**Advertising and delivery robot: product brief**

**Who and why**
- Hotels, malls and restaurants want one machine that shows adverts, leads guests and carries goods.
- We build service robots and display kiosks and sell through dealers, who install and repair them.

**Volume and cost**
- 1,000 a year.
- Works cost at most €2,600.
- Tooling budget €80,000 in all; four assemblers with hand tools.

**Size and mass**
- Footprint within 430 × 430 mm, to pass between tables; height within 1,150 mm.
- At most 36 kg empty, for two people to lift.

**Carrying**
- 20 kg on two levels, 10 kg each: one open, one lockable.
- The lockable level takes a parcel of 200 × 100 × 130 mm.
- A cup spilt on the open level must not reach the electrics.

**Driving, fully loaded**
- At least 1 m/s on hard indoor floors.
- Climbs access ramps of 1 in 12 and crosses 8 mm thresholds.
- Stops from full speed within 1 m on the level.
- Sees people ahead and stair edges.
- Emergency stop to ISO 13850.

**Screens**
- Portrait advert screen, 16 inch or more.
- Touch screen, 9 inch or more, that guests can lean back by 35°. It stays put under a 10 N press.

**Power**
- 24 V system; 12 hours on a charge; recharged within 5 hours.
- Fits our present dock: two sprung pads, 12 mm across and 44 mm apart, 85 mm above the floor. They reach 8 mm into the robot, press with 10 N each and accept 10° of lean.

**Service and surroundings**
- A dealer changes the battery in 15 minutes without stripping the body.
- Indoors and in vans, 0 to 40 °C.

# The design

**What the floor asks of the wheels**

I allow 32 kg for the robot, so 52 kg loaded, or 510 N. A 1 in 12 ramp pulls back with 42 N, rolling takes about 10 N, and a start at 0.5 m/s² adds 26 N. On a 140 mm wheel that is 78 × 0.07 / 2 = 2.7 N m each.

Geared motors beside the wheels are the usual answer. There are 235 mm between the tyres, though, and the battery wants 160 of them, which leaves 37 mm a side. I take 5.5 inch hub motors instead: 4 N m rated, 10 peak, no reducer, with their own bearings and encoder. At 984 degrees a second they give 1.2 m/s.

Two drive wheels in the middle let the robot turn on the spot, and four castors keep it upright. Six wheels on a rigid plate would leave the drive wheels hanging over any hollow. Springs are one cure, but a spring squeezed by 10 mm loses seven tenths of its force in a 7 mm dip. I use a rocker on each side instead, with the drive wheel at its rear and the front castor under its nose. It shares the load by its lever arms over its whole swing. Rubber buffers end its swing at 4.5 and 6.5 degrees, enough for a dip of about 7 mm or a ridge of 10.

The price is grip. By moments, the two drive wheels carry only about 126 N of the 510. So I put the pivot 90 mm up and 68 mm ahead of the axle. Drive force at the floor then presses the wheels down, and braking holds the nose up. On the ramp I estimate 150 N on the wheels and a needed friction of 0.35, or about 0.5 for a start.

The rocker is milled from aluminium bar, because it needs a bored bush seat, an axle clamp and a castor thread in line with each other. It turns on composite bushes on a ground 14 mm pin.

**Twelve hours inside the weight limit**

Screens, computers and sensors draw 34 W, or about 38 W through the converters. Over 12 hours that is 456 Wh. A 25.9 V, 26 Ah lithium pack holds 673 Wh and leaves 18 W on average for driving. Lead-acid of that energy would weigh some 19 kg instead of 4 and put the robot near 47 kg. The pack hangs low behind the axle in a folded steel stirrup. Charging at 7 A takes 26 / 7 = 3.7 hours plus the final taper.

**A tall body on a small base**

Two laser-cut steel plates, 3 and 2 mm thick, are held 97 mm apart by posts and form the chassis. A welded frame of 20 × 20 × 2 mm square tube stands on it and carries locker, display and head, so the body shells bear none of them.

What can the frame see? Loaded, the robot tips at a push of at most about 75 N at the head's top. The uprights are weakest at their lowest cross-holes, 754 mm below: 57 N m, shared by two, on 430 mm³ each, or 66 MPa. The locker's 10 kg, set to one side, adds about 30 MPa in one upright. Together that is 96 MPa of the mild steel's 235. Fatigue at the holes and welds has still to be worked out.

An aluminium bulkhead on the uprights holds two boards and the speakers behind and the display in front, so most of the electrics are built up on a bench.

**Covers without big moulds**

At 1,000 a year, injection moulds for a body 620 mm tall would, by my estimate, take most of the €80,000. Folded steel can't make the rounded shape cheaply, and at 1 mm it weighs 7.9 kg/m² against 3.2 for 3 mm ABS. So the large covers are vacuum formed and trimmed on a router. Forming asks for draft, so I split the body into front and rear shells that each draw off their own mould with 3 degrees at the sides. It gives no bosses or ribs, so sawn ABS blocks with threaded inserts are bonded into the front shell. Behind the seam, bonded tongues keep the halves flush.

Only the head justifies moulding. Its rim, back and neck cover are small and full of posts and ledges. Its glass sits on 0.5 mm foam tape, because ABS moves about 0.24 mm against glass over 20 K.

The locker is 1 mm steel, folded and welded, with a cam lock. Flat plastic parts are die cut or laser cut, and turned parts come from bar.

**A head that stays where it is put**

A motorised tilt would add a motor, a reducer and control for something a guest does by hand. I use a friction hinge on a milled post. Four disc springs a side press with 370 N on 28 mm friction washers, where the friction acts at a radius of about 10 mm. With friction at the lining and some under the springs I expect 3.3 N m. The head's 1.6 kg, about 95 mm from the axis, takes at most 1.5. The other 1.8 N m holds 11 N at the picture's top edge, 165 mm up. Shoulder screws in curved slots stop the head at 40 degrees back and 15 forward. Its cable runs up a 15 mm bore that passes a USB-C plug.

**Eyes, wires and stopping**

The lidar looks out of a slot round the base over 210 degrees. A depth camera looks down from above the display, and a drop sensor covers the floor from 0.25 to 0.75 m ahead. Power and data leave the base by separate grommets behind the lidar. Each motor cable hangs free between the axle and its clip under the upper plate, so it can follow the rocker.

One contact of the stop button makes the driver brake at once. The other releases the motor relay two seconds later.

**Building and reaching it**

Rockers and motors go on the lower plate first, then driver and lidar, upper plate, frame, bulkhead and display. Rear shell, locker and head follow, then the front shell, then the skirt from below. The battery goes in after that, from behind and under the locker, and the tray support, the lower tray and the hatch close the body. To change it, a dealer takes off the hatch, unplugs the pack, and removes the lower tray and the support under it: twelve screws.

**Check against the brief**

- Footprint: met, 385 × 390 mm as drawn, and 430 × 430 at most with the wider base. Height: met, 1,029 mm upright and 1,036 at the worst tilt.
- Mass: met, 32 kg as drawn. Brakes, bumper, wider base and ballast have 4 kg between them; their weights must be added up to show that this is enough.
- Payload: 10 kg in the locker: the uprights bear it at rest, but their fatigue and the locker's floor and brackets are still to be calculated; 10 kg on the open tray to be tested, because its formed floor overhangs the support. Parcel: met, with a mat of 246 × 112 mm and 153 mm clear height through the door.
- Spilt cup: to be tested. Foam closes the gap between tray and shell, and the tray's screws have sealing washers.
- Speed: met, 1.2 m/s. Ramp: torque met, 2.7 of 4 N m, or 2.9 if the robot grows to 36 kg; grip to be tested.
- Thresholds: to be tested. The rear castors carry about 240 N, and lifting them 8 mm takes 1.9 J, so the robot needs about 0.3 m/s. At a crawl it stalls: to climb 8 mm, a 50 mm castor needs 1.08 times its load, here 260 N, more than the drive wheels can grip. The navigation computer takes each threshold marked on its map at about 0.4 m/s, once the far side is clear. The test must also show that the knock doesn't tip the robot, empty or loaded. If the run-up fails, the rear castors must be larger.
- Stopping: 0.6 m at 1.2 m/s² by calculation; to be tested. Down a ramp it takes longer, so ramps are driven slowly.
- People and stair edges: to be tested. At full speed the drop sensor leaves only 0.15 m beyond the stopping distance. Near stairs marked on its map the robot therefore keeps to 0.6 m/s, where it stops in 0.15 m and has 0.6 m to spare. People behind it are missed: there is no bumper or rear sensor, so it reverses only onto the dock. Someone may stand there, so a bumper switch across the back must stop it, set above the dock so that the dock doesn't trip it first. The dock's height has to be checked for that.
- Emergency stop: missed, and to be tested to ISO 13850 once it has brakes. With the relay open the robot creeps on a ramp, because there is no holding brake. Both drive wheels need spring-applied brakes that close when the relay opens, and a hand release for pushing; their room, weight, price and draw on the battery have to be worked out.
- Screens: met, 18.5 and 10.1 inch. Lean: met, 40 degrees. The 10 N press: 11 N by calculation; to be tested.
- Supply: met, 24 V. Charging time: enough on paper with the robot switched off; to be tested. Switched on, it takes 1.5 of the 7 A, and 26 / 5.5 = 4.7 hours leave little for the taper, so the screens must go dark on the dock. Running time: not shown. Steady driving takes 10 × 1.2 = 12 W at the wheels, so motor losses and the brakes' draw must fit in the other 6 of the 18 W; to be worked out and tested.
- Dock: spacing, height and lean met, 44 mm apart, 85 mm up and 7 of 10 degrees. The contacts lie 5 mm behind the skirt, but 9 mm behind the base's widest line, 133 mm up. If the dock is that tall, its pads' 8 mm fall short. The contacts must move out with the wider base, to less than 8 mm behind its widest line, or the pads won't reach them. The pads push with 20 N against 10 N of rolling, so motors or brakes must hold the robot there.
- Battery change: shells stay on; the 15 minutes are to be tested.
- Temperature, and shaking in vans: to be tested.
- Cost and tooling: not costed; both must be before release, and assembly by four people with hand tools timed. Formed covers, three small moulds, flat sheet parts and bought hub motors serve them.

The weak spot I like least is tipping, and I count it as missed. Empty, a forward push of less than 30 N at the head's top is enough, because the body first rocks onto its buffers. A wider base would help, at the cost of the gap between tables. The brief allows 430 mm, so the base must grow to that, rear bumper included, with the castors further out and ballast low down, within 36 kg. The push it then stands must be worked out and tested on all sides, empty and loaded; if it still goes over too easily, the head must come lower.

The model that follows doesn't yet have the wider base with its ballast, the brakes or the rear bumper. They hold up its release.

design.py (build123d, millimetres) builds the pieces and their assembly, and ends with product, the parts list, where each made piece names the folder of its shop programs. Its other words: bodies: what moves as one, the first standing still; joins: how the copies of a body hold; joints: a tree, each at 0 in the pose drawn; after: joints that move first; holds_by: the pair that keeps a setting, or hand, or load; stops: copies that meet at the end of a range; rolls: how it runs on the floor; cables: drawn only; order: each copy with the way it comes from, and how far; show: about six seconds of the product at work; along: threaded on before the wire is fixed; carries: the load of its use; yearly: how many are made in a year; spec: the ratings, loads, sizes and flows of such a product; drives: what moves each axis; tools: tool points with their payload. Part 1 of 4:

FILE: design.py
"""Advertising and delivery robot, white, with locker. The front faces -y; the origin lies on the floor under the drive axle."""
import functools
import math

from build123d import *


# ---- Threads: pitch and clearance hole
PITCH = {3: 0.5, 4: 0.7, 5: 0.8, 6: 1.0, 10: 1.5}
CLEAR = {3: 3.4, 4: 4.5, 5: 5.5, 6: 6.6, 10: 10.5}
CLINCH = {3: (4.2, 6.3, 1.5), 4: (5.4, 7.9, 2)}  # self-clinching nuts: shank, body, height
STANDOFF_D, STANDOFF_L, HEAD_STANDOFF_L = 4.2, 8, 6  # self-clinching standoffs M3
GROMMET, WIDE_GROMMET = (20, 15), (30, 24)  # hole, bore; the wide one passes an HDMI or RJ45 plug
CLIP_W, CLIP_T, CLIP_REACH = 10, 1.2, 8  # nylon cable clips; the reach runs from the cable's side to the stud
CLIP_GRIP = 2 * CLIP_T + 0.2
BOARD_T, BOARD_R = 1.6, 3

# ---- Covers of the base
WALL = 3  # formed and moulded covers
SEAM = 0.5
BOND = 0.15  # glue line
FRONT_FLAT, SIDE_FLAT, FULLNESS = 45, 30, 0.74  # plan of the base: half lengths of its straights, fullness of its corners
SKIRT = [(12, 179, 178.5), (75, 188, 189.5), (145, 193, 195.8)]  # z, half width, half depth
SKIRT_Z, BAND_Z, BODY_Z, DECK_Z = 28, 133, 170, 187
PAN_Z, PAN_TOP, PAN_INSET, PAN_EDGE = 22, 42, 3.2, 6
PAN_SCREWS = [(x, y) for x in (-150, 150) for y in (-86, 86)] + [(0, -155), (0, 120)]
WHEEL_WELL = (111, 167, 126)  # from x, to x, length
CASTOR_WELL, WELL_SWING = 83, (-4.5, 7)  # the front wells are longer by the castors' swing with the rockers
LINER = [(120, 193, 195.5), (180, 189.8, 192.3)]
SLOT_Z, SLOT_BACK, SLOT_R = 150, -119, 780  # the laser's slot: floor, back wall and its radius, for a view of 210 degrees
LINER_OPENING = (270, -98.5, 166)  # width, from y, to y
LINER_SCREWS = [(x, y) for x in (-160, 160) for y in (-50, 50)] + [(-45, 174), (45, 174)]
LINER_RELIEF = 9  # round the deck's nuts
DECK = [(158, 193, 194.5), (DECK_Z, 190, 191.5)]
DECK_OPENING = [(140, -40), (140, 112), (92, 168)]  # left half
DECK_SCREWS = [(side * x, y) for side in (-1, 1) for x, y in ((162, 28), (132, 150))]
DOCK_Z, DOCK_X, DOCK_BLOCK = 85, 22, (112, 32, 3)  # charging contacts at the rear
DOCK_Y, DOCK_LEAN, DOCK_RECESS, DOCK_WINDOW = 190.8, 7, 6.5, 25  # they stand on the chassis behind two windows, so the skirt drops off past them
DOCK_TAB_X, DOCK_TAB = 47, (16, 10)  # width, height over the screw
CONTACT_D, CONTACT_HEAD, CONTACT_STUD = 20, 1.5, 14

# ---- Body
LEAN = 6.5  # of the display face
SIDE_LEAN, SIDE_DRAFT = 4.3, 3
SPLIT_Y = -20  # seam between front and rear shell
BACK_Y = 12
GLASS_W, GLASS_H, GLASS_T, GLASS_Y, GLASS_Z, GLASS_GAP = 255, 450, 3, -157.5, 475.5, 0.75
STRIP_W, STRIP_TOP_W, STRIP_H, STRIP_AT, STRIP_T = 250, 200, 14, 236, 1  # sensor strip; AT: up the face from the glass's middle
WINDOW_W, WINDOW_H, WINDOW_AT = 64, 7, 245
WINDOW_HOLE, WINDOW_HOLE_AT = (58, 10), WINDOW_AT - 0.5  # leaves a ledge at each end to bond on
PORT_W, PORT_H, PORT_AT = 32, 4, -248  # slot under the display
PORT_RELIEF, PORT_RELIEF_AT, PORT_SKIN = (40, 14, 3), PORT_AT + 3, 0.8  # the wall is thinned from behind, so that the drop sensor sees down through the slot


def face_y(z):
    return GLASS_Y + (z - GLASS_Z) * math.tan(math.radians(LEAN))


def side_x(z):
    return 171 - (z - 300) * math.tan(math.radians(SIDE_LEAN))


COLUMN = [  # z, half width, front, half width of the front's flat, end of the front corner, its fullness, back, width of the rear corner
    (156, 193, face_y(156), 45, -28, 0.75, BACK_Y, 30),
    (BODY_Z, 192, face_y(BODY_Z), 48, -32, 0.75, BACK_Y, 30),
    (190, 188, face_y(190), 68, -46, 0.75, BACK_Y, 30),
    (215, 182.5, face_y(215), 102, -70, 0.71, BACK_Y, 30),
    (245, 177, face_y(245), 130, -98, 0.64, BACK_Y, 30),
    (300, side_x(300), face_y(300), 131, -118, 0.62, BACK_Y, 29),
    (330, side_x(330), face_y(330), 131, -122, 0.62, BACK_Y, 28),
    (670, side_x(670), face_y(670), 130, -122, 0.6, BACK_Y, 24),
    (700, side_x(700), face_y(700), 129, -119, 0.58, BACK_Y, 24),
    (722, side_x(722), face_y(722), 124, -108, 0.56, BACK_Y, 24),
    (736, side_x(736), -125, 112, -94, 0.56, BACK_Y, 24),
    (750, side_x(750), -117, 106, -78, 0.56, BACK_Y, 24),  # the brow's crease
    (756, 136.7, -108, 105, -66, 0.56, BACK_Y, 24),
    (774, 134.5, -78, 104, -38, 0.56, BACK_Y, 24),
    (785, 129, -54, 104, -27, 0.56, 9, 22),
    (789, 122, -39, 104, -24, 0.56, 2, 16),
    (790.5, 113, -28, 104, -22, 0.56, -8, 8),
]
FOOT_NOTCH = (268, 12)  # in rear shell and lower tray, for the frame's feet and the battery cable
HATCH_W, HATCH_H, HATCH_T, HATCH_Z, HATCH_SCREWS = 150, 150, 2, 355, (132, 130)
STOP_Z, SWITCH_X, SWITCH_Z = 702, 52, 720  # stop button, power button and charge socket on the back
STOP_HOLE, BUTTON_HOLE, SOCKET_HOLE = 22.3, 19.2, 16.2
GRILLE_W, GRILLE_SLOT, GRILLE_PITCH, GRILLE_COUNT = 30, 4, 8, 5
VENT, VENT_AT, VENT_COUNT = (14, 3), 61, 13  # in the hatch, above the power board and sheltered by the locker
TRAY_SEAL, TRAY_SEAL_Z = (290, 10, 6), 247  # shuts the gap between rear shell and lower tray, squeezed by a third
BOSS_Z, BOSS_SIZE, BOSS_REACH = (350, 425, 720), (17, 20, 24), 10  # blocks bonded into the front shell
BOSS_ACCESS = 13  # their screws pass plugged holes in the rear shell, so that the front comes off by itself
FOOT_BOSS_AT, FOOT_BOSS_SIZE, FOOT_BOSS_REACH, FOOT_BOSS_SLANT = (177, -30), (17, 15, 15), 11, 11.3  # the front shell stands on the upper plate by these
TONGUE_Z, TONGUE_L, TONGUE_T, TONGUE_BOND, TONGUE_LAP, TONGUE_LEAD = 572, 250, 2.5, 11, 7, 1.1  # bonded behind the seam, it laps the rear shell

# ---- Chassis
LOWER_T, UPPER_T, LOWER_Z, UPPER_Z = 3, 2, 70, BODY_Z
LOWER_TOP, UPPER_TOP = LOWER_Z + LOWER_T, UPPER_Z + UPPER_T
LOWER_PLATE, UPPER_PLATE = (340, 342, 100), (364, 366, 115)  # width, depth, corner radius
UPPER_NOSE = (80, 188.5)  # width, reach; backs the foot of the front shell against knocks
POST_X, POST_Y, POST_D, POST_L = 120, 90, 12, UPPER_Z - LOWER_TOP
END_THREAD, END_DRILL = 16, 20  # M6 in both ends of the posts
CASTOR_X, CASTOR_Y = 95, (-123, 127)  # as near the rim as their sweep allows
CASTOR_D, CASTOR_W, CASTOR_TRAIL, CASTOR_T, CASTOR_STEM = 50, 20, 14, 2, (10, 15)
BATTERY, BATTERY_Y, BOX_Z, BOX_T = (160, 140, 113), 90, 80, 1.5
BOX_L, BOX_Y, BOX_FLANGE, BOX_SCREWS = 92, 96, 104, (194, 64)
SUPPORT_T, SUPPORT_TOP, TRAY_SCREWS = 2, 203, (130, 60)
DRIVER, DRIVER_Y, DRIVER_SCREWS = (90, 120, 31), -52, (76, 108)
LIDAR_Y, LIDAR_Z, LIDAR_D, LIDAR_HOLE, LIDAR_SCREWS = -152, 110, 50, 53, (40, 30)
RISER, RISER_T, RISER_Y, RISER_SCREWS = (60, 100, 44), 2, -149, (84, 28)  # top, over the feet, depth
NAV_Y, NAV_SCREWS = -140, (122, 44)
MOTION_BOARD, MOTION_HOLES, MOTION_Y = (80, 56), (72, 48), -68
MOTION_PORTS = {"power": (18, 20), "drop": (-14, 20), "can": (18, -20), "link": (-16, -20)}
BASE_GROMMETS = [(-62, -72), (62, -72)]
MOTOR_CABLE_D, MOTOR_CABLE_X, DOCK_CLIP = 7, 53, (-76.5, -10)

# ---- Drive wheels and their suspension
# On each side a rocker carries the drive wheel and the front castor and shares the load between them; the rear castors are rigid.
# Its pivot lies high, so that braking presses the nose up instead of letting it dive.
WHEEL_D, TYRE_W, TRACK = 140, 45, 280
AXLE_Z, AXLE_D, AXLE_FLATS = WHEEL_D / 2, 16, 14
WHEEL_AT = TRACK / 2 - CASTOR_X
ROCKER_Y, ROCKER_Z, SWING = -68, 90, (-4.5, 6.5)
CARRIER_W, CARRIER_STEM, CARRIER_NOSE, CARRIER_PAD, CARRIER_R = 32, 46, 32, 11, 6
CARRIER_LOW, CARRIER_TOP, CARRIER_UNDER = -6, 32, (8.5, 9.6)  # heights from the axle; the undersides behind and before the pivot meet the buffers
CARRIER_FRONT = CASTOR_Y[0] - CARRIER_NOSE / 2
CARRIER_TAIL = 12  # the rear corners are cut off, so that the rocker swings clear of the battery
NOSE_THREAD, NOSE_DRILL, NOSE_OPENING = 18, 23, (40, 42, 8)
CAP_T, CAP_SCREW_Y, CAP_THREAD, CAP_DRILL = 8, 15.5, 14, 18
BUSH_BORE, BUSH_D, BUSH_L, BUSH_FLANGE, BUSH_T = 14, 16, 12, 22, 1  # in H7 seats
PIN_D, PIN_L, PIN_HEAD_T = BUSH_BORE - 0.03, CARRIER_W + 2 * BUSH_T + 0.2, 3  # f7, with 0.2 of end play
PIN_SEAT, PIN_THREAD, PIN_DRILL = 12, 12, 15  # H7 in the post
ROCKER_POST_T, ROCKER_POST_FOOT, ROCKER_POST_COLUMN = 20, (-98, 104), (-53, -29)  # foot: from y, up to z; column: from y, to y
ROCKER_POST_X = CASTOR_X - CARRIER_W / 2 - BUSH_T - ROCKER_POST_T / 2
ROCKER_SCREW_Y, DOWEL_Y, DOWEL, DOWEL_FIT, DOWEL_DRILL, DOWEL_HOLE = (-83, -44), (-93, -34), (4, 10), 3.98, 8, 4.1
SPIGOT_D, SPIGOT_L = PIN_SEAT - 0.02, ROCKER_POST_T - 0.5
BUFFER_D, BUFFER_T, BUFFER_HOLE, BUFFER_AT = 14, 3, 6, 25

# ---- Frame
TUBE, TUBE_WALL, TUBE_R = 20, 2, 3
FOOT_L, FOOT_ACCESS, UPRIGHT_X, CROSSBAR_Z = 204, 12, 90, 612
FRAME_Z, NECK_PLATE_Z, NECK_PLATE = UPPER_TOP + TUBE, 756, (204, 52, 5)
SILL_L, CROSSBAR_L, UPRIGHT_L = 2 * POST_X - TUBE, 2 * UPRIGHT_X - TUBE, NECK_PLATE_Z - FRAME_Z
SHELL_SPACER_Z, LOCKER_SPACER_Z, SPACER_D, SPACER_HOLE, SPACER_THREAD, SPACER_DRILL = (275, 500, 740), (365, 420), 10, 10.2, 11, 14
SPACER_Y = SPLIT_Y - TUBE / 2 + TUBE_WALL  # the spacers pass the tube's rear wall and seat on its front wall
SHELL_SPACER_L, LOCKER_SPACER_L = BACK_Y - WALL - SPACER_Y, BACK_Y + SEAM - SPACER_Y
BULKHEAD_Y, BULKHEAD_T, BULKHEAD_W, BULKHEAD_Z = SPLIT_Y - TUBE / 2, 2, 244, (262, 752)
BULKHEAD_GROMMET, BULKHEAD_CLIP, SIGNAL_Z = (26, 426), (55, 480), 580
POWER_BOARD, POWER_HOLES = (140, 104), (128, 92)
POWER_PORTS = {"motion": -48, "nav": -30, "battery": -4, "motor": 24, "dock": 48, "button": -45, "android": -22, "stop": 2, "display": 26, "socket": 48}
ANDROID_Z, ANDROID_BOARD, ANDROID_HOLES = 485, (120, 90), (110, 80)  # its lower edge, with USB, SIM and antenna sockets, is reached through the hatch
ANDROID_PORTS = {"ethernet": 38, "hdmi": 0, "neck": -38}  # on its upper edge, each under a grommet of its own
ANDROID_POWER, ANDROID_SPEAKERS, ANDROID_ANTENNAS = (-22, -23), 25, 35
SPEAKER_X, SPEAKER_Z, SPEAKER_D, SPEAKER_SCREWS = 53, 665, 45, 42
SPEAKER_STANDOFF, SPEAKER_GASKET = 35, (53, 45, 3)  # each seals against its grille, so that the body is its box
PANEL, VESA = (254, 430, 14), 100  # 18.5 inch panel, VESA 100
WEB_AT, WEB_T, WEB_W, WEB_L = -GLASS_T - PANEL[2], 1.5, 200, 380  # display carrier
TAB_W, TAB_KNEE, TAB_BACK, TAB_END = 100, 220, 14, 9  # its two bent tabs, which aim the sensors
FLANGE_X, FLANGE_SCREW_X, FLANGE_Z, FLANGE_SCREW_Z = 121, 112, (295, 625), (320, 600)
SCALER_AT, SCALER_BOARD, SCALER_HOLES = -115, (100, 60), (90, 50)
DEPTH_SCREWS, DROP_SCREWS = 76, 32
DEPTH_AIM, DEPTH_LENS, DEPTH_REACH = 25, (WINDOW_AT + 0.5, -3), 17.5  # degrees below level; lenses on the face and behind it; from seat to lens. It sees the floor from 0.7 m ahead
DROP_AIM, DROP_LENS, DROP_REACH = 30, (PORT_AT + 1.7, -2.8), 25  # its cone covers the floor from 0.25 to 0.75 m ahead

# ---- Trays and locker
TRAY = [(176, 190.5, 192), (218, 186.5, 188), (255, 177, 179)]  # z, half width, half depth
TRAY_FRONT, TRAY_RIM, TRAY_CORNER, BASIN_TAPER = 13, 13, 18, 6
MAT_T, LOWER_MAT, UPPER_MAT = 3, (260, 100, 40), (246, 112, 10)
UPPER_TRAY = (264, 130, 16, 20)  # floor, depth, corner radius
LOCKER_X, LOCKER_Y, LOCKER_Z, LOCKER_T, LOCKER_R = 155, (15, 190), (440, 624), 1, 1.5
LOCKER_D, LOCKER_H = LOCKER_Y[1] - LOCKER_Y[0], LOCKER_Z[1] - LOCKER_Z[0]
DOOR_DEPTH, DOOR_FRAME, DOOR_CORNER = 14.5, 13, 4
MOUTH, TRIM_T, TRIM_W = (LOCKER_D - 2 * DOOR_FRAME, LOCKER_H - 2 * DOOR_FRAME, 12), 1, 6  # the opening behind the door, and the trim on its edge
TRAY_STOP, TRAY_STOP_AT = (10, 5), (138, 71, 60)  # rubber studs round the upper tray: at its ends, at its sides, and along these
UPPER_TRAY_Z = LOCKER_Z[0] + LOCKER_T + 0.1  # allowance for the formed floor's thickness
LOCKER_LIP = 45  # of the floor, welded to the hood's front leg
LOCKER_W = 2 * LOCKER_X - DOOR_DEPTH - SEAM
LOCK_Y, LOCK_Z, LOCK_D, LOCK_FLATS = 50, 511, 16, 13.5
HINGE_Z, HINGE_L, HINGE_W, HINGE_KNUCKLE, HINGE_HOLES, RIVET_HOLE = (-52, 52), 40, 25, 4.2, (15, 26), 3.3
STUD_Y, BRACKET_T, BRACKET_X, BRACKET_H, BRACKET_L = (50, 155), 2, 106, 88, 160

# ---- Neck and head. In the head's own frame x runs across, y up and z out of the glass.
HEAD_W, HEAD_H, HEAD_R, HEAD_Y, HEIGHT = 310, 231, 30, -75, 1029
HEAD_Z = HEIGHT - HEAD_H / 2
BORDER, HEAD_GLASS_T = 4.5, 2
TAPE_T, TAPE_INSET, TAPE_HOLE = 0.5, 0.5, 3  # double-sided acrylic foam tape under the glass lets the rim grow and shrink
RIM_DEPTH, HEAD_DEPTH, BACK_ROUND, LIP, ROOT_R = 12, 33, 18, 2, 0.8
HEAD_PLATE, HEAD_PLATE_AT, HEAD_PLATE_T = (280, 214, 22), -19, 3
HEAD_SCREWS = [(side * x, y) for side in (-1, 1) for x, y in ((126, 86), (126, -86), (56, -86))]
HEAD_PANEL, HEAD_PANEL_AT = (229, 149, 5), 4  # 10.1 inch
CAMERA_AT, LENSES, CAMERA_SCREWS = (-8, -96), [(-12, 11), (12, 7), (-30, 4)], 52  # lenses: x, diameter
HEAD_BOARD, HEAD_BOARD_HOLES, HEAD_BOARD_AT = (52, 56), (44, 48), -46
MIC_AT, MIC_SCREWS, MIC_PITCH, MIC_PORT, MIC_DUCT = 89, 120, 20, 1.2, 2  # the microphones listen forward through the glass
SKY_AT, SKY_SCREWS, SKY_LENS, SKY_HOLE = (90, 96), 18, 8, 8.6  # camera that looks at the ceiling, out of the head's top
TILT_Z, TILT = 827, (-40, 15)  # back, forward
TILT_AT = (TILT_Z - HEAD_Z, HEAD_Y - SPLIT_Y)
NECK_W, NECK_D, NECK_BORE, NECK_MOUTH, NECK_SCREWS, NECK_THREAD, NECK_DRILL = 32, 32, 15, 19, (20, 20), 13, 16  # the bore passes the cable's USB-C plug
NOTCH_W, NOTCH_R, SADDLE_R, SADDLE_Y, SADDLE_Z = 12, 5, 5, (NECK_D + NECK_BORE) / 4, -7  # the cable swings in a notch across the post's top, over two round saddles
NECK_Z = NECK_PLATE_Z + NECK_PLATE[2]
STOP_R, STOP_PIN, STOP_L, STOP_THREAD = 17.5, 5, 6, (4, 8)  # shoulder screws
FRICTION_D, FRICTION_T, CHEEK_T, CHEEK_R, SPRING_ROOM = 28, 1.5, 3, 24, 3  # four disc springs a side press with 370 N, for 3.3 N m
PIVOT_D, PIVOT_PILOT, PIVOT_FLANGE, PIVOT_FLANGE_T, PIVOT_HOLE = 8, 1.5, 16, 4, 5.3
PIVOT_SHANK, PIVOT_L = PIVOT_D - 0.05, PIVOT_PILOT + FRICTION_T + CHEEK_T + SPRING_ROOM
CHEEK_X = NECK_W / 2 + FRICTION_T
CHEEK_FLANGE, CHEEK_SCREWS = (46, -86, -40), (35, (-77, -49))
KEY_HOLE = 4  # in the head's back, over the brackets' screws
COVER_W, COVER_R, COVER_TOP, COVER_WALL, COVER_SCREWS = 76, 28, -20, 2.5, (46, -29)
COLLAR_D, COLLAR_T, COLLAR_TOP, NECK_HOLE = 54, 12, 790, 55.5

# ---- Bought units
BUTTON_HEADS = {4: (7.6, 2.2, 2.5), 5: (9.5, 2.75, 3), 6: (10.5, 3.3, 4)}  # ISO 7380: head, height, key
SOCKET_HEADS = {5: (8.5, 5, 4), 6: (10, 6, 5)}  # ISO 4762
RIM_D, RIM_T, HUB_W, HUB_WALL = 116, 4, 44, 4  # hub motor, 5.5 inch
STATOR_D, STATOR_L, STATOR_SLOTS, MAGNET_T, MAGNET_POLES, COIL = 100, 18, 18, 3.5, 20, (32, 46, 4)  # coil: radii, overhang
BEARING, BEARING_AT, AXLE_BORE, AXLE_END = (17, 35, 10), 10, 8, 2  # 6003-2RS
CASTOR_HUB, CASTOR_RACE = 25, (36, 8)
DRIVER_FOOT, DRIVER_PLUG, DRIVER_PORTS = 3, 6, {"left": (28, -52), "right": (-28, -52), "power": (-30, -85), "can": (30, -85)}
LIDAR_BASE, LIDAR_H = (56, 56, 36), 57
NAV, NAV_FOOT, NAV_PORT_Y = (108, 60, 36), 4, -125
NAV_PORTS = {"depth": -44, "ethernet": -30, "link": -16, "lidar": 22, "power": 40}
BATTERY_GLAND, PAD = (42, 182, 2), (100, 70, 10)  # gland on its right side: y, z, how far it stands out; the pad is squeezed by a third
DEPTH_CAMERA, DROP_SENSOR, SKY_CAMERA, HEAD_CAMERA, MIC_STRIP = (90, 12, 11), (42, 12, 19), (28, 20, 12), (70, 18, 10), (132, 14, 7)
BASKET, SPEAKER_FLANGE, SPEAKER_RING = 18, 0.8, 1
SIGNAL_SOCKETS = {"ethernet": (16, 20, 13), "hdmi": (15, 12, 6), "neck": (12, 8, 6)}
ANTENNA, ANTENNA_AT = (14, 60, 0.5), (108, 690)
LEGEND_D, LEGEND_T, STOP_TRAVEL, BUTTON_TRAVEL = 60, 1, 5, 2.5
NUT_AT = 2  # a panel unit's nut, from its seat
LOCK_L, LOCK_CAM, DOOR_SWING = 16, 30, 175
DISC = (16, 8.2, 0.6, 1.05)  # DIN 2093 B 16: outside, inside, thickness, free height
WASHER_T, SMALL_WASHER, THICK_WASHER, THIN_NUT, RING_T, RING_L = 1, (9, 4.3, 0.8), (17, 6.4, 3), 2.5, 0.8, 17.8

MIN, MAX = (Align.CENTER, Align.CENTER, Align.MIN), (Align.CENTER, Align.CENTER, Align.MAX)
UP, DOWN, FORE, AFT, LEFT, RIGHT = (0, 0, 1), (0, 0, -1), (0, -1, 0), (0, 1, 0), (1, 0, 0), (-1, 0, 0)  # left and right are the robot's own
FACE = Plane((0, GLASS_Y, GLASS_Z), LEFT, (0, -math.cos(math.radians(LEAN)), math.sin(math.radians(LEAN))))
BACK = Plane((0, BACK_Y, 0), RIGHT, AFT)
BULKHEAD = Plane((0, BULKHEAD_Y, 0), RIGHT, AFT)
DOCK = Plane((0, DOCK_Y, DOCK_Z), RIGHT, (0, math.cos(math.radians(DOCK_LEAN)), -math.sin(math.radians(DOCK_LEAN))))
HEAD = Plane((0, HEAD_Y, HEAD_Z), LEFT, FORE)


# ======== Shared shapes

def grid(size, at=(0, 0)):
    """The four corners of a rectangle of that size."""
    return [(at[0] + i * size[0] / 2, at[1] + j * size[1] / 2) for i in (-1, 1) for j in (-1, 1)]


def pair(pitch):
    return [(-pitch / 2, 0), (pitch / 2, 0)]


def bent(plane, points, t, r):
    """Section of a sheet of thickness t whose middle follows the points, bent at inner radius r."""
    points = [Vector(p) for p in points]
    ways = [(b - a).normalized() for a, b in zip(points, points[1:])]
    sides, rounds = ([], []), []
    for p, a, b in zip(points, [ways[0], *ways], [*ways, ways[-1]]):
        out, turn = Vector(UP).cross(a + b) * (t / 2 / (1 + a.dot(b))), a.cross(b).Z
        for side, sign in zip(sides, (1, -1)):
            side.append(p + out * sign)
            if abs(turn) > 0.01:
                rounds.append((side[-1], r if turn * sign > 0 else r + t))
    section = Face(Wire.make_polygon(sides[1] + sides[0][::-1]))
    for p, radius in rounds:
        section = section.fillet_2d(radius, [section.vertices().sort_by_distance(p)[0]])
    return plane * section


def hat(plane, web, top, foot, reach, t):
    """Hat section: outer half width and middle height of the web, middle height and reach of the feet."""
    return bent(plane, [(-reach, foot), (t / 2 - web, foot), (t / 2 - web, top), (web - t / 2, top), (web - t / 2, foot), (reach, foot)], t, t)


def blind_thread(d, thread, drill):
    """A blind tapped hole along -z, with its lead-in and the drill's point."""
    core = (d - PITCH[d]) / 2
    with BuildPart() as hole:
        with BuildSketch(Plane.XZ):
            Polygon((0, 0), (0, -drill - 0.6 * core), (core, -drill), (core, -thread), (d / 2, -thread), (d / 2, -0.2), (d / 2 + 0.2, 0), align=None)
        revolve(axis=Axis.Z)
    return hole.part


def rounds(shape, radius):
    return shape.edges().filter_by(lambda e: e.geom_type == GeomType.CIRCLE and abs(e.radius - radius) < 0.01)


def corner(start, way, end, onward, fullness):
    """Control points of a level corner that leaves start along way and reaches end along onward; a fullness of 0.56 is round."""
    start, way, end, onward = map(Vector, (start, way, end, onward))
    tip = start + way * ((end - start).cross(onward).Z / way.cross(onward).Z)
    return [start, start + (tip - start) * fullness, end + (tip - end) * fullness, end]


def mirrored(first, second):
    """The closed outline of two corners on the +x side, with the straights between them and their mirror images."""
    flip = lambda p: Vector(-p.X, p.Y, p.Z)
    half = [Edge.make_bezier(*first), *([Edge.make_line(first[-1], second[0])] if first[-1] != second[0] else []), Edge.make_bezier(*second)]
    return Wire([Edge.make_line(flip(first[0]), first[0]), *half, Edge.make_line(second[-1], flip(second[-1])), *(e.mirror(Plane.YZ) for e in half[::-1])])


def drum(rows, inset=0.0):
    """The base's rounded square, lofted through rows and set in by inset."""
    sections, full = [], FULLNESS + 0.0012 * inset  # a little fuller inside, for an even wall
    for z, a, b in rows:
        a, b = a - inset, b - inset
        sections.append(mirrored(corner((FRONT_FLAT, -b, z), LEFT, (a, -SIDE_FLAT, z), AFT, full), corner((a, SIDE_FLAT, z), AFT, (FRONT_FLAT, b, z), RIGHT, full)))
    return Solid.make_loft(sections)


def half_drum(rows, inset=0.0, draft=SIDE_DRAFT):
    """The drum's rear half with a flat front, as the lower tray has it."""
    sections = []
    for z, a, b, front, r in rows:
        a, b, front, r = a - inset, b - inset, front + inset, r - inset
        sections.append(mirrored(corner((a - r, front, z), LEFT, (a, front + r, z), AFT, 0.55), corner((a, front + r, z), AFT, (FRONT_FLAT, b, z), RIGHT, FULLNESS + 0.0012 * inset)))
    return Solid.make_loft(sections)


def slab(z0, z1, y0=-300, y1=300):
    """All that lies between two heights and two depths."""
    return Solid.make_box(600, y1 - y0, z1 - z0, Plane((-300, y0, z0)))


def faired(rows, count):
    """Rows at even steps, on curves that pass through the given ones and never overshoot them."""
    steps = [math.hypot(b[0] - a[0], max(abs(b[i] - a[i]) for i in (1, 2, 6))) for a, b in zip(rows, rows[1:])]
    rates = [[(v - u) / h for u, v in zip(a, b)] for a, b, h in zip(rows, rows[1:], steps)]
    slopes = [rates[0], *([2 * p * q / (p + q) if p * q > 0 else 0 for p, q in zip(a, b)] for a, b in zip(rates, rates[1:])), rates[-1]]
    out = []
    for i in range(count + 1):
        s, k = i * sum(steps) / count, 0
        while k < len(steps) - 1 and s > steps[k]:
            s, k = s - steps[k], k + 1
        t, h = s / steps[k], steps[k]
        out.append([(1 + 2 * t) * (1 - t) ** 2 * a + t * (1 - t) ** 2 * h * p + t * t * (3 - 2 * t) * b + t * t * (t - 1) * h * q for a, b, p, q in zip(rows[k], rows[k + 1], slopes[k], slopes[k + 1])])
    return out


def front_corner(z, a, front, flat, end, fullness, *_):
    draft = math.tan(math.radians(SIDE_DRAFT))
    return corner((flat, front, z), LEFT, (a - (SPLIT_Y - end) * draft, end, z), (draft, 1, 0), fullness)


def rear_corner(z, a, *rest):
    back, r = rest[-2:]
    return corner((a, SPLIT_Y, z), (-math.tan(math.radians(SIDE_DRAFT)), 1, 0), (a - r, back, z), RIGHT, 0.56)


def column_section(row):
    return mirrored(front_corner(*row), rear_corner(*row))


def inner_row(fine, i, wall):
    """The row that lies one wall inside row i: as far as a ball of that radius can roll inside the outer rows."""
    row, below, above = fine[i], fine[max(i - 1, 0)], fine[min(i + 1, len(fine) - 1)]
    z = row[0] - wall * math.sin(math.atan2(above[2] - below[2], above[0] - below[0]))
    near = [(r, math.sqrt(wall**2 - (r[0] - z) ** 2)) for r in fine if abs(r[0] - z) <= wall]
    a, front, back = min(r[1] - d for r, d in near), max(r[2] + d for r, d in near), min(r[6] - d for r, d in near)
    inner = lambda fullness: (z, a, front, row[3], row[4], fullness, back, row[7] - row[1] + a)
    ends = front_corner(*inner(0))
    way = (ends[3] - ends[0]).cross(Vector(UP)).normalized()
    reach = lambda r, spots=(0.5,): max(sum(math.comb(3, k) * t**k * (1 - t) ** (3 - k) * p.dot(way) for k, p in enumerate(front_corner(*r))) for t in spots)
    wanted = min(reach(r, (0.4, 0.5, 0.6)) - d for r, d in near)
    return inner(min(max((wanted - reach(inner(0))) / (reach(inner(1)) - reach(inner(0))), 0.4), 0.85))


@functools.cache
def column(wall=0):
    """The body from the laser's slot to the shoulder; with a wall, the room inside it."""
    sections, between = 60, 30
    fine = faired(COLUMN, sections * between)
    return Solid.make_loft([column_section(inner_row(fine, i, wall) if wall else fine[i]) for i in range(0, len(fine), between)])


@functools.cache
def pan_body(wall=0):
    with BuildPart() as body:
        add(drum(SKIRT, PAN_INSET + wall))
        add(slab(PAN_Z + wall, PAN_TOP + 10), mode=Mode.INTERSECT)
        fillet(body.faces().sort_by(Axis.Z)[0].edges(), PAN_EDGE - wall)
    return body.part


@functools.cache
def liner_body(wall=0):
    r, top, floor = SLOT_R - wall, BODY_Z - wall, SLOT_Z - wall
    with BuildPart() as body:
        add(drum(LINER, wall))
        with BuildSketch(Plane.XZ.offset(-SLOT_BACK - SLOT_R)) as step:
            Polygon((400, top), (r - 1, top), (r + 1, floor), (r + 120, floor), (r + 120, top + 30), (400, top + 30), align=None)
            fillet(step.vertices().sort_by_distance((r - 1, top, 0))[0], 7 - wall)
            fillet(step.vertices().sort_by_distance((r + 1, floor, 0))[0], 3 + wall)
        revolve(axis=Axis((0, SLOT_BACK + SLOT_R, 0), UP), mode=Mode.SUBTRACT)
        sides = [e for f in body.faces().filter_by(GeomType.BSPLINE) for e in f.edges()]
        fillet([e for e in sides if e.bounding_box().min.Z > floor - 1], 5 - wall)
    return body.part


@functools.cache
def deck_body(wall=0):
    with BuildPart() as body:
        add(drum(DECK, wall))
        add(slab(DECK[0][0], DECK_Z - wall), mode=Mode.INTERSECT)
        fillet(body.faces().sort_by(Axis.Z)[-1].edges(), 5 - wall)
    return body.part


@functools.cache
def tray_body(wall=0):
    """The lower tray as a solid: a cap that carries on the base's outline, with the basin sunk into it."""
    (low, *_), _, (top, a, b) = TRAY
    front = lambda z: TRAY_FRONT + (z - DECK_Z) * math.tan(math.radians(SIDE_DRAFT))
    floor, a, b, rim = SUPPORT_TOP + WALL - wall, a - TRAY_RIM, b - TRAY_RIM, front(top) + TRAY_RIM
    basin = [(z, a - d, b - d, rim + d, TRAY_CORNER) for z in (floor, top + 5) for d in [(top - z) * math.tan(math.radians(BASIN_TAPER))]]
    with BuildPart() as body:
        add(half_drum([(z, a, b, front(z), TRAY_CORNER) for z, a, b in TRAY], wall))
        if wall:
            add(slab(low, top - wall), mode=Mode.INTERSECT)
        add(half_drum(basin, -wall), mode=Mode.SUBTRACT)
        fillet(body.faces().sort_by(Axis.Z)[-1].edges(), 5 - wall)
        fillet(body.faces().filter_by(Plane.XY).sort_by(Axis.Z)[1].edges(), 10 + wall)
    return body.part


@functools.cache
def upper_tray_body(wall=0):
    w, d, h, r = UPPER_TRAY
    with BuildPart() as body:
        with BuildSketch(Plane.XY.offset(wall)):
            RectangleRounded(w - 1.8 * wall, d - 1.8 * wall, r - 0.9 * wall)
        extrude(amount=h + 10 - wall, taper=-BASIN_TAPER)
        fillet(body.faces().sort_by(Axis.Z)[0].edges(), 6 - wall)
    return body.part


def strip_outline(gap=0.0):
    """The sensor strip, on the display face: a flat arch with pointed ends."""
    half, top, tip = STRIP_W / 2, STRIP_AT + STRIP_H, STRIP_AT + 3
    with BuildSketch() as strip:
        with BuildLine():
            Polyline((-half - 4, tip), (12 - half, STRIP_AT), (half - 12, STRIP_AT), (half + 4, tip))
            Line((-STRIP_TOP_W / 2, top), (STRIP_TOP_W / 2, top))
            for side in (-1, 1):
                TangentArc((side * STRIP_TOP_W / 2, top), (side * (half + 4), tip), tangent=(side, 0))
        make_face()
        fillet(strip.vertices().group_by(Axis.Y)[1], 1.6)
        if gap:
            offset(amount=-gap)
    return strip.sketch


def boss_x(z):
    """Where the insert of a shell boss lies."""
    wall = side_x(z) - (SPLIT_Y - BULKHEAD_Y + BULKHEAD_T) * math.tan(math.radians(SIDE_DRAFT))
    return wall - (WALL + BOND + BOSS_REACH) / math.cos(math.radians(SIDE_LEAN))


def access_hole(side, z):
    """Square to the rear shell's corner, where the screw of a shell boss passes it."""
    row = min(faired(COLUMN, 300), key=lambda r: abs(r[0] - z))
    curve = Edge.make_bezier(*rear_corner(z, side_x(z), *row[2:]))
    t = min((k / 200 for k in range(200)), key=lambda t: abs((curve @ t).X - (curve % t).Y * WALL / 2 - boss_x(z)))
    spot, along = curve @ t, curve % t
    return Plane((side * spot.X, spot.Y, z), z_dir=(side * along.Y, -along.X, along.Y * math.tan(math.radians(SIDE_LEAN))))


def sensor_seat(aim, lens, reach):
    """Where a sensor stands that looks aim degrees below level."""
    way = Vector(0, -math.cos(math.radians(aim)), -math.sin(math.radians(aim)))
    return Plane(FACE.from_local_coords((0, *lens)) - way * reach, LEFT, way)


def motor_clip(side, port):
    """Under the upper plate, halfway along a motor cable's level run. A clip's origin is its stud, with the cable at -x."""
    start, end = Vector(side * MOTOR_CABLE_X, 0, UPPER_Z), Vector(*DRIVER_PORTS[port], UPPER_Z)
    inward = (end - start).cross(Vector(UP)).normalized() * side
    return Plane((start + end) / 2 + inward * (CLIP_REACH + MOTOR_CABLE_D / 2), inward, DOWN)


CASTORS = [(side * CASTOR_X, y) for side in (-1, 1) for y in CASTOR_Y]
FRONT_CASTORS, REAR_CASTORS, POSTS = CASTORS[::2], CASTORS[1::2], grid((2 * POST_X, 2 * POST_Y))
ROCKER_SCREWS, DOWELS, ROCKER_TOPS = ([(side * ROCKER_POST_X, y) for side in (1, -1) for y in places] for places in (ROCKER_SCREW_Y, DOWEL_Y, [sum(ROCKER_POST_COLUMN) / 2]))
BUFFERS = [(side * CASTOR_X, ROCKER_Y + way * BUFFER_AT) for side in (1, -1) for way in (1, -1)]
CONTACTS, DOCK_SCREWS, DOCK_SEAT = pair(2 * DOCK_X), pair(2 * DOCK_TAB_X), DOCK.offset(-DOCK_RECESS - DOCK_BLOCK[2])
FOOT_BOSSES = [(side * FOOT_BOSS_AT[0], FOOT_BOSS_AT[1]) for side in (-1, 1)]
NAV_STUDS, BOX_HOLES, TRAY_HOLES = grid(NAV_SCREWS, (0, NAV_Y)), grid(BOX_SCREWS, (0, BOX_Y)), grid(TRAY_SCREWS, (0, BOX_Y))
DRIVER_HOLES, RISER_HOLES, HATCH_HOLES = grid(DRIVER_SCREWS, (0, DRIVER_Y)), grid(RISER_SCREWS, (0, RISER_Y)), grid(HATCH_SCREWS, (0, HATCH_Z))
BASE_CLIPS = [motor_clip(1, "left"), motor_clip(-1, "right"), Plane((*DOCK_CLIP, UPPER_Z), LEFT, DOWN)]
ETHERNET_CLIP = Plane(BULKHEAD.from_local_coords((*BULKHEAD_CLIP, -BULKHEAD_T)), RIGHT, FORE)
SIGNAL_GROMMETS = [(x, SIGNAL_Z) for x in ANDROID_PORTS.values()]
SHELL_SPACERS = [(side * UPRIGHT_X, z) for side in (-1, 1) for z in SHELL_SPACER_Z]
LOCKER_SPACERS = [(side * UPRIGHT_X, z) for side in (-1, 1) for z in LOCKER_SPACER_Z]
BOSSES = [(side * boss_x(z), z) for side in (-1, 1) for z in BOSS_Z]
ACCESS_HOLES = [access_hole(side, z) for side in (-1, 1) for z in BOSS_Z]
FLANGE_SCREWS = [(side * FLANGE_SCREW_X, z) for side in (-1, 1) for z in FLANGE_SCREW_Z]
SPEAKERS = [(-SPEAKER_X, SPEAKER_Z), (SPEAKER_X, SPEAKER_Z)]
SPEAKER_HOLES = [p for at in SPEAKERS for p in grid((SPEAKER_SCREWS, SPEAKER_SCREWS), at)]
BULKHEAD_STANDOFFS = grid(POWER_HOLES, (0, HATCH_Z)) + grid(ANDROID_HOLES, (0, ANDROID_Z))
DEPTH_SEAT, DROP_SEAT = sensor_seat(DEPTH_AIM, DEPTH_LENS, DEPTH_REACH), sensor_seat(DROP_AIM, DROP_LENS, DROP_REACH)
SKY_HOLES = [(SKY_AT[0] + side * SKY_SCREWS / 2, SKY_AT[1]) for side in (-1, 1)]
STUDS = [(side * UPRIGHT_X, y) for side in (-1, 1) for y in STUD_Y]
CHEEK_HOLES = [(side * CHEEK_SCREWS[0], y) for side in (-1, 1) for y in CHEEK_SCREWS[1]]
COVER_HOLES = [(side * COVER_SCREWS[0], COVER_SCREWS[1]) for side in (-1, 1)]
CAMERA_HOLES = [(CAMERA_AT[0] + side * CAMERA_SCREWS / 2, CAMERA_AT[1]) for side in (-1, 1)]
MIC_HOLES = [(side * MIC_SCREWS / 2, MIC_AT) for side in (-1, 1)]
MICS = [((k - 2.5) * MIC_PITCH, MIC_AT) for k in range(6)]
LOCKER_MID = (LOCKER_X - LOCKER_W / 2, sum(LOCKER_Y) / 2, sum(LOCKER_Z) / 2)
HINGE_X = LOCKER_X - LOCKER_W - SEAM / 2
RIVETS = [p for z in HINGE_Z for p in grid(HINGE_HOLES, (HINGE_X, LOCKER_MID[2] + z))]


# ======== Covers, vacuum formed from ABS sheet and trimmed on the router. All but the upper tray stand in the robot's own frame.

def front_well():
    with BuildSketch() as well:
        with Locations((0, sum(WELL_SWING) / 2)):
            SlotCenterToCenter(WELL_SWING[1] - WELL_SWING[0], CASTOR_WELL, rotation=90)
    return well.sketch


def make_belly_pan():
    with BuildPart() as pan:
        add(pan_body())
        add(pan_body(WALL), mode=Mode.SUBTRACT)
        add(slab(PAN_Z - 1, PAN_TOP), mode=Mode.INTERSECT)
        with BuildSketch(Plane.XY.offset(PAN_Z - 1)):
            with Locations(*REAR_CASTORS):
                Circle(CASTOR_WELL / 2)
            with Locations(*FRONT_CASTORS):
                add(front_well())
            with GridLocations(WHEEL_WELL[0] + WHEEL_WELL[1], 0, 2, 1):
                RectangleRounded(WHEEL_WELL[1] - WHEEL_WELL[0], WHEEL_WELL[2], 6)
            with Locations(*PAN_SCREWS):
                Circle(CLEAR[4] / 2)
        extrude(amount=WALL + 4, mode=Mode.SUBTRACT)
    return pan.part


def make_skirt():
    with BuildPart() as skirt:
        add(drum(SKIRT))
        add(slab(SKIRT_Z, BAND_Z), mode=Mode.INTERSECT)
        add(drum(SKIRT, WALL), mode=Mode.SUBTRACT)
        with BuildSketch(DOCK):
            with Locations(*CONTACTS):
                Circle(DOCK_WINDOW / 2)
        extrude(amount=2 * WALL, both=True, mode=Mode.SUBTRACT)
    return skirt.part


def liner_opening():
    width, front, rear = LINER_OPENING
    with BuildSketch() as opening:
        with Locations((0, (front + rear) / 2)):
            Rectangle(width, rear - front)
        fillet(opening.vertices().group_by(Axis.Y)[-1], 50)
        fillet(opening.vertices().group_by(Axis.Y)[0], 8)
    return opening.sketch


def make_slot_liner():
    with BuildPart() as liner:
        add(liner_body())
        add(slab(BAND_Z + SEAM, BODY_Z + 1), mode=Mode.INTERSECT)
        add(liner_body(WALL), mode=Mode.SUBTRACT)
        with BuildSketch(Plane.XY.offset(SLOT_Z - 2 * WALL)):
            add(liner_opening())
            with Locations((0, LIDAR_Y)):
                Circle(LIDAR_HOLE / 2)
            with Locations(*LINER_SCREWS, *FOOT_BOSSES):
                Circle(CLEAR[4] / 2)
            with Locations(*DECK_SCREWS):
                Circle(LINER_RELIEF / 2)
        extrude(amount=30, mode=Mode.SUBTRACT)
    return liner.part


def deck_opening():
    with BuildSketch() as opening:
        Polygon(*DECK_OPENING, *((-x, y) for x, y in DECK_OPENING[::-1]), align=None)
        fillet(opening.vertices(), 10)
    return opening.sketch


def make_rear_deck():
    with BuildPart() as deck:
        add(deck_body())
        add(slab(BODY_Z + SEAM, DECK_Z + 1, y0=SPLIT_Y + SEAM / 2), mode=Mode.INTERSECT)
        add(deck_body(WALL), mode=Mode.SUBTRACT)
        with BuildSketch(Plane.XY.offset(DECK_Z + 1)):
            add(deck_opening())
            with Locations(*DECK_SCREWS):
                Circle(CLEAR[4] / 2)
        extrude(amount=-WALL - 2, mode=Mode.SUBTRACT)
    return deck.part


NECK_ON_FACE = FACE.to_local_coords(Vector(0, SPLIT_Y, COLLAR_TOP - 2))


def make_front_shell():
    with BuildPart() as shell:
        add(column())
        add(column(WALL), mode=Mode.SUBTRACT)
        add(slab(BODY_Z + SEAM, HEIGHT, y1=SPLIT_Y - SEAM / 2), mode=Mode.INTERSECT)
        with BuildSketch(FACE):
            RectangleRounded(GLASS_W + 2 * GLASS_GAP, GLASS_H + 2 * GLASS_GAP, 2.5)
            with Locations((0, WINDOW_HOLE_AT)):
                SlotOverall(*WINDOW_HOLE)
            with Locations((0, PORT_AT)):
                SlotOverall(PORT_W, PORT_H)
        extrude(amount=WALL + 2, both=True, mode=Mode.SUBTRACT)
        with BuildSketch(FACE.offset(-PORT_SKIN)):
            with Locations((0, PORT_RELIEF_AT)):
                RectangleRounded(*PORT_RELIEF)
        extrude(amount=-WALL, mode=Mode.SUBTRACT)
        extrude(FACE.offset(-STRIP_T) * strip_outline(), amount=WALL, dir=FACE.z_dir, mode=Mode.SUBTRACT)
        with Locations(FACE.location * Location(NECK_ON_FACE, (90, 0, 0))):
            Cylinder(NECK_HOLE / 2, 30, mode=Mode.SUBTRACT)
    return shell.part


def make_rear_shell():
    with BuildPart() as shell:
        add(column())
        add(column(WALL), mode=Mode.SUBTRACT)
        add(slab(DECK_Z + SEAM, HEIGHT, y0=SPLIT_Y + SEAM / 2), mode=Mode.INTERSECT)
        with BuildSketch(BACK):
            with Locations((0, HATCH_Z)):
                RectangleRounded(HATCH_W + 2 * SEAM, HATCH_H + 2 * SEAM, 8 + SEAM)
            with Locations((0, DECK_Z + SEAM)):
                RectangleRounded(*FOOT_NOTCH, 3)
            with Locations(*SPEAKERS), GridLocations(0, GRILLE_PITCH, 1, GRILLE_COUNT):
                SlotOverall(GRILLE_W, GRILLE_SLOT)
        extrude(amount=WALL + 2, both=True, mode=Mode.SUBTRACT)
        for at, d in (([(0, STOP_Z)], STOP_HOLE), ([(-SWITCH_X, SWITCH_Z)], BUTTON_HOLE), ([(SWITCH_X, SWITCH_Z)], SOCKET_HOLE), (SHELL_SPACERS, CLEAR[5]), (LOCKER_SPACERS, SPACER_D + 1)):
            with Locations(BACK), Locations(*at):
                Hole(d / 2, WALL + 2)
        with Locations(*ACCESS_HOLES):
            Hole(BOSS_ACCESS / 2, 2 * WALL)
        with BuildSketch(Plane.XY.offset(COLLAR_TOP + 2)):
            with Locations((0, SPLIT_Y)):
                Circle(NECK_HOLE / 2)
        extrude(amount=-20, mode=Mode.SUBTRACT)
    return shell.part


def make_lower_tray():
    with BuildPart() as tray:
        add(tray_body())
        add(slab(DECK_Z + SEAM, HEIGHT), mode=Mode.INTERSECT)
        add(tray_body(WALL), mode=Mode.SUBTRACT)
        with BuildSketch(Plane.XY.offset(SUPPORT_TOP - 1)):
            with Locations(*TRAY_HOLES):
                Circle(CLEAR[4] / 2)
        extrude(amount=WALL + 2, mode=Mode.SUBTRACT)
        with BuildSketch(BACK):
            with Locations((0, DECK_Z + SEAM)):
                Rectangle(*FOOT_NOTCH)
        extrude(amount=3 * WALL, mode=Mode.SUBTRACT)
    return tray.part


def make_upper_tray():
    with BuildPart() as tray:
        add(upper_tray_body())
        add(slab(-1, UPPER_TRAY[2]), mode=Mode.INTERSECT)
        add(upper_tray_body(WALL), mode=Mode.SUBTRACT)
    return tray.part


# ======== Flat pieces of plastic and rubber

def make_sensor_strip():
    with BuildPart() as strip:
        extrude(strip_outline(0.3), amount=STRIP_T, dir=UP)
        with BuildSketch():
            with Locations((0, WINDOW_AT)):
                SlotOverall(WINDOW_W + 0.3, WINDOW_H + 0.3)
        extrude(amount=STRIP_T, mode=Mode.SUBTRACT)
    return strip.part


def make_sensor_window():
    with BuildPart() as window:
        with BuildSketch():
            SlotOverall(WINDOW_W, WINDOW_H)
        extrude(amount=STRIP_T)
    return window.part


def make_hatch():
    with BuildPart() as hatch:
        with BuildSketch():
            RectangleRounded(HATCH_W, HATCH_H, 8)
            with Locations(*grid(HATCH_SCREWS)):
                Circle(CLEAR[3] / 2, mode=Mode.SUBTRACT)
            with Locations((0, VENT_AT)), GridLocations(GRILLE_PITCH, 0, VENT_COUNT, 1):  # air comes in through the base and leaves here
                SlotOverall(*VENT, rotation=90, mode=Mode.SUBTRACT)
        extrude(amount=HATCH_T)
    return hatch.part


def make_dock_block():
    with BuildPart() as block:
        with BuildSketch():
            RectangleRounded(*DOCK_BLOCK[:2], 8)
            with Locations(*CONTACTS):
                Circle(CLEAR[5] / 2, mode=Mode.SUBTRACT)
            with Locations(*DOCK_SCREWS):
                Circle(CLEAR[4] / 2, mode=Mode.SUBTRACT)
        extrude(amount=DOCK_BLOCK[2])
    return block.part


def make_neck_collar():
    with BuildPart() as collar:
        with BuildSketch():
            Circle(COLLAR_D / 2)
            Rectangle(NECK_W + 2 * BOND, NECK_D + 2 * BOND, mode=Mode.SUBTRACT)
        extrude(amount=COLLAR_T)
    return collar.part


def make_lower_mat():
    with BuildPart() as mat:
        with BuildSketch():
            RectangleRounded(*LOWER_MAT)
            with Locations(*grid(TRAY_SCREWS)):  # the screws' heads lie in these and locate the mat
                Circle(SMALL_WASHER[0] / 2 + 0.5, mode=Mode.SUBTRACT)
        extrude(amount=MAT_T)
    return mat.part


def make_upper_mat():
    with BuildPart() as mat:
        with BuildSketch():
            RectangleRounded(*UPPER_MAT)
        extrude(amount=MAT_T)
    return mat.part


def bonded_block(size, reach, slant):
    """The insert's mouth lies at the origin, the slanted face that is bonded at +x."""
    width, height, length = size
    with BuildPart() as boss:
        with BuildSketch(Plane.XZ):
            Polygon((reach - width, 0), (reach - width, -length), (reach - length * math.tan(math.radians(slant)), -length), (reach, 0), align=None)
        extrude(amount=height / 2, both=True)
        Hole(2.5)  # for a heat-set insert M4
    return boss.part


def make_shell_boss():
    return bonded_block(BOSS_SIZE, BOSS_REACH, SIDE_DRAFT)


def make_foot_boss():
    return bonded_block(FOOT_BOSS_SIZE, FOOT_BOSS_REACH, FOOT_BOSS_SLANT)

TONGUE_SECTION = [(-TONGUE_T, -TONGUE_BOND), (-TONGUE_BOND * math.tan(math.radians(SIDE_DRAFT)), -TONGUE_BOND), (0, 0), (-TONGUE_LEAD, TONGUE_LAP), (-TONGUE_T, TONGUE_LAP)]


def make_seam_tongue():
    """A bevelled strip; its ridge lies behind the seam."""
    with BuildPart() as tongue:
        with BuildSketch(Plane.XZ):
            Polygon(*TONGUE_SECTION, align=None)
        extrude(amount=TONGUE_L / 2, both=True)
    return tongue.part


# ======== Chassis

def make_lower_plate():
    middle, (width, height) = DOCK_SEAT.offset(-LOWER_T / 2), DOCK_TAB
    top = middle.from_local_coords((0, height)) - Vector(0, 0, LOWER_Z)
    knee = top.Y - (top.Z - LOWER_T / 2) * math.tan(math.radians(DOCK_LEAN))
    with BuildPart() as plate:
        with BuildSketch():
            RectangleRounded(*LOWER_PLATE)
            for side in (0, 180):
                with Locations(Rot(0, 0, side)):
                    for x, length in ((TRACK / 2 - TYRE_W / 2 - 3.5, WHEEL_D + 10), (CASTOR_X - CARRIER_W / 2 - 4, CARRIER_STEM + 8), (MOTOR_CABLE_X - 3, 18)):  # wheel, carrier, motor cable
                        with Locations((x + 75, 0)):
                            RectangleRounded(150, length, 4, mode=Mode.SUBTRACT)
            with Locations(*FRONT_CASTORS):
                RectangleRounded(*NOSE_OPENING, mode=Mode.SUBTRACT)
            for at, d in ((POSTS + ROCKER_SCREWS, CLEAR[6]), (DOWELS, DOWEL_HOLE), (BUFFERS, BUFFER_HOLE), (REAR_CASTORS, CLEAR[10]), (PAN_SCREWS + DRIVER_HOLES + RISER_HOLES, CLINCH[4][0])):
                with Locations(*at):
                    Circle(d / 2, mode=Mode.SUBTRACT)
        extrude(amount=LOWER_T)
        for x, _ in DOCK_SCREWS:  # two tabs carry the dock block
            extrude(bent(Plane.YZ.offset(x), [(LOWER_PLATE[1] / 2 - LOWER_T, LOWER_T / 2), (knee, LOWER_T / 2), (top.Y, top.Z)], LOWER_T, LOWER_T), amount=width / 2, both=True)
        with Locations(Pos(0, 0, -LOWER_Z) * middle.location), Locations(*DOCK_SCREWS):
            Hole(CLINCH[4][0] / 2, LOWER_T)
    return plate.part


def make_upper_plate():
    studs = NAV_STUDS + [(clip.origin.X, clip.origin.Y) for clip in BASE_CLIPS]
    with BuildPart() as plate:
        with BuildSketch():
            RectangleRounded(*UPPER_PLATE)
            with Locations((0, -UPPER_NOSE[1] / 2)):
                RectangleRounded(*UPPER_NOSE, 4)
            with Locations((0, BATTERY_Y)):
                RectangleRounded(BATTERY[0] + 8, BATTERY[1] + 8, 3, mode=Mode.SUBTRACT)
            for at, d in ((POSTS + ROCKER_TOPS, CLEAR[6]), (FOOT_BOSSES, CLEAR[4]), (BASE_GROMMETS, GROMMET[0]), (grid(MOTION_HOLES, (0, MOTION_Y)), STANDOFF_D), (BOX_HOLES + LINER_SCREWS + DECK_SCREWS, CLINCH[4][0]), (studs, 4)):
                with Locations(*at):
                    Circle(d / 2, mode=Mode.SUBTRACT)
        extrude(amount=UPPER_T)
    return plate.part


def pillar(d, length, *thread):
    """A round bar with a blind thread in each end."""
    with BuildPart() as bar:
        Cylinder(d / 2, length, align=MIN)
        chamfer(bar.edges().filter_by(GeomType.CIRCLE), 0.5)
        with Locations(Pos(0, 0, length), Rot(180, 0, 0)):
            add(blind_thread(*thread), mode=Mode.SUBTRACT)
    return bar.part


def make_spacer_post():
    return pillar(POST_D, POST_L, 6, END_THREAD, END_DRILL)


def make_wheel_carrier():
    """The rocker: axle at its rear, castor under its nose, pivot between them. Its origin lies on the axle."""
    rear, nose, pad, (behind, before) = CARRIER_STEM / 2, CARRIER_FRONT + CARRIER_NOSE, ROCKER_Y - CARRIER_PAD, CARRIER_UNDER
    with BuildPart() as carrier:
        with BuildSketch(Plane.YZ):
            Polygon((rear, CARRIER_LOW), (rear, CARRIER_TOP), (CARRIER_FRONT, CARRIER_TOP), (CARRIER_FRONT, LOWER_Z - AXLE_Z), (nose, LOWER_Z - AXLE_Z), (nose, before),
                    (pad, before), (pad, behind), (-rear, behind), (-rear, CARRIER_LOW), align=None)
        extrude(amount=CARRIER_W / 2, both=True)
        fillet(carrier.edges().filter_by(Axis.Z).group_by(Axis.Y)[0], CARRIER_R)
        chamfer(carrier.edges().filter_by(Axis.Z).group_by(Axis.Y)[-1], CARRIER_TAIL)
        with Locations((0, 0, AXLE_FLATS / 2)):  # the axle's upper flat bears here
            Box(2 * CARRIER_W, AXLE_D + 0.1, CARRIER_TOP, align=MAX, mode=Mode.SUBTRACT)
        with Locations(Location((0, ROCKER_Y, ROCKER_Z - AXLE_Z), (0, 90, 0))):
            Hole(BUSH_D / 2)  # H7
        chamfer(rounds(carrier, BUSH_D / 2), BUSH_T)
        with Locations(*[Location((0, side * CAP_SCREW_Y, CARRIER_LOW), (180, 0, 0)) for side in (-1, 1)]):
            add(blind_thread(6, CAP_THREAD, CAP_DRILL), mode=Mode.SUBTRACT)
        with Locations(Location((0, CASTOR_Y[0], LOWER_Z - AXLE_Z), (180, 0, 0))):
            add(blind_thread(CASTOR_STEM[0], NOSE_THREAD, NOSE_DRILL), mode=Mode.SUBTRACT)
    return carrier.part


def rocker_post_outline():
    (toe, instep), (front, back) = ROCKER_POST_FOOT, ROCKER_POST_COLUMN
    with BuildSketch() as post:
        Polygon((toe, LOWER_TOP), (back, LOWER_TOP), (back, UPPER_Z), (front, UPPER_Z), (front, instep), (toe, instep), align=None)
        fillet(post.vertices().group_by(Axis.Y)[1], 8)
    return post.sketch


def make_rocker_post():
    """Stands between both plates and holds the rocker's pin. Its y and z are the robot's."""
    with BuildPart() as post:
        extrude(Plane.YZ * rocker_post_outline(), amount=ROCKER_POST_T / 2, both=True)
        with Locations(Location((0, ROCKER_Y, ROCKER_Z), (0, 90, 0))):
            Hole(PIN_SEAT / 2)  # H7
        chamfer(rounds(post, PIN_SEAT / 2), 0.3)
        with Locations(*[Location((0, y, LOWER_TOP), (180, 0, 0)) for y in ROCKER_SCREW_Y], Pos(0, ROCKER_TOPS[0][1], UPPER_Z)):
            add(blind_thread(6, END_THREAD, END_DRILL), mode=Mode.SUBTRACT)
        with Locations(*[(0, y, LOWER_TOP) for y in DOWEL_Y]):
            Hole(DOWEL_FIT / 2, DOWEL_DRILL)
            with Locations((0, 0, DOWEL_DRILL)):  # the drill's point
                Cone(DOWEL_FIT / 2, 0, 0.3 * DOWEL_FIT, align=MIN, mode=Mode.SUBTRACT)
    return post.part


def make_rocker_pin():
    """Its shoulder, at z = 0, is screwed tight to the post."""
    with BuildPart() as pin:
        Cylinder(PIN_D / 2, PIN_L, align=MIN)
        Cylinder(SPIGOT_D / 2, SPIGOT_L, align=MAX)
        with Locations((0, 0, PIN_L)):
            Cylinder(BUSH_FLANGE / 2, PIN_HEAD_T, align=MIN)
        ends = pin.edges().filter_by(GeomType.CIRCLE).group_by(Axis.Z)
        chamfer(ends[0] + ends[-1], 0.5)
        with Locations(Location((0, 0, -SPIGOT_L), (180, 0, 0))):
            add(blind_thread(6, PIN_THREAD, PIN_DRILL), mode=Mode.SUBTRACT)
    return pin.part


def make_axle_cap():
    with BuildPart() as cap:
        with BuildSketch():
            RectangleRounded(CARRIER_W, CARRIER_STEM, 3)
            with GridLocations(0, 2 * CAP_SCREW_Y, 1, 2):
                Circle(CLEAR[6] / 2, mode=Mode.SUBTRACT)
        extrude(amount=CAP_T)
    return cap.part


def make_battery_box():
    """A stirrup that hangs through the upper plate, with a lip before and behind the battery."""
    flange, half = UPPER_TOP - BOX_Z + BOX_T / 2, BATTERY[1] / 2 + 1.5 * BOX_T
    with BuildPart() as box:
        extrude(hat(Plane.XZ, BATTERY[0] / 2 + 2 * BOX_T, BOX_T / 2, flange, BOX_FLANGE, BOX_T), amount=BOX_L / 2, both=True)
        lips = [(BATTERY_Y - BOX_Y + y, z) for y, z in ((-half, 25), (-half, BOX_T / 2), (half, BOX_T / 2), (half, 25))]
        extrude(bent(Plane.YZ, lips, BOX_T, BOX_T), amount=50, both=True)
        with Locations(*grid(BOX_SCREWS)):
            Hole(CLEAR[4] / 2)
    return box.part


def make_tray_support():
    """Carries the lower tray, and holds the battery down."""
    top = SUPPORT_TOP - UPPER_TOP - BOX_T
    with BuildPart() as support:
        extrude(hat(Plane.XZ, BATTERY[0] / 2 + 2 * SUPPORT_T, top - SUPPORT_T / 2, SUPPORT_T / 2, BOX_FLANGE, SUPPORT_T), amount=BOX_L / 2, both=True)
        with Locations(*grid(BOX_SCREWS)):
            Hole(CLEAR[4] / 2)
        with Locations(*grid(TRAY_SCREWS)):
            Hole(CLINCH[4][0] / 2)
    return support.part


def make_lidar_riser():
    with BuildPart() as riser:
        extrude(hat(Plane.XZ, RISER[0] / 2, LIDAR_Z - LOWER_TOP - RISER_T / 2, RISER_T / 2, RISER[1] / 2, RISER_T), amount=RISER[2] / 2, both=True)
        with Locations(*grid(RISER_SCREWS)):
            Hole(CLEAR[4] / 2)
        with Locations(*grid(LIDAR_SCREWS, (0, LIDAR_Y - RISER_Y))):
            Hole(CLEAR[3] / 2)
    return riser.part
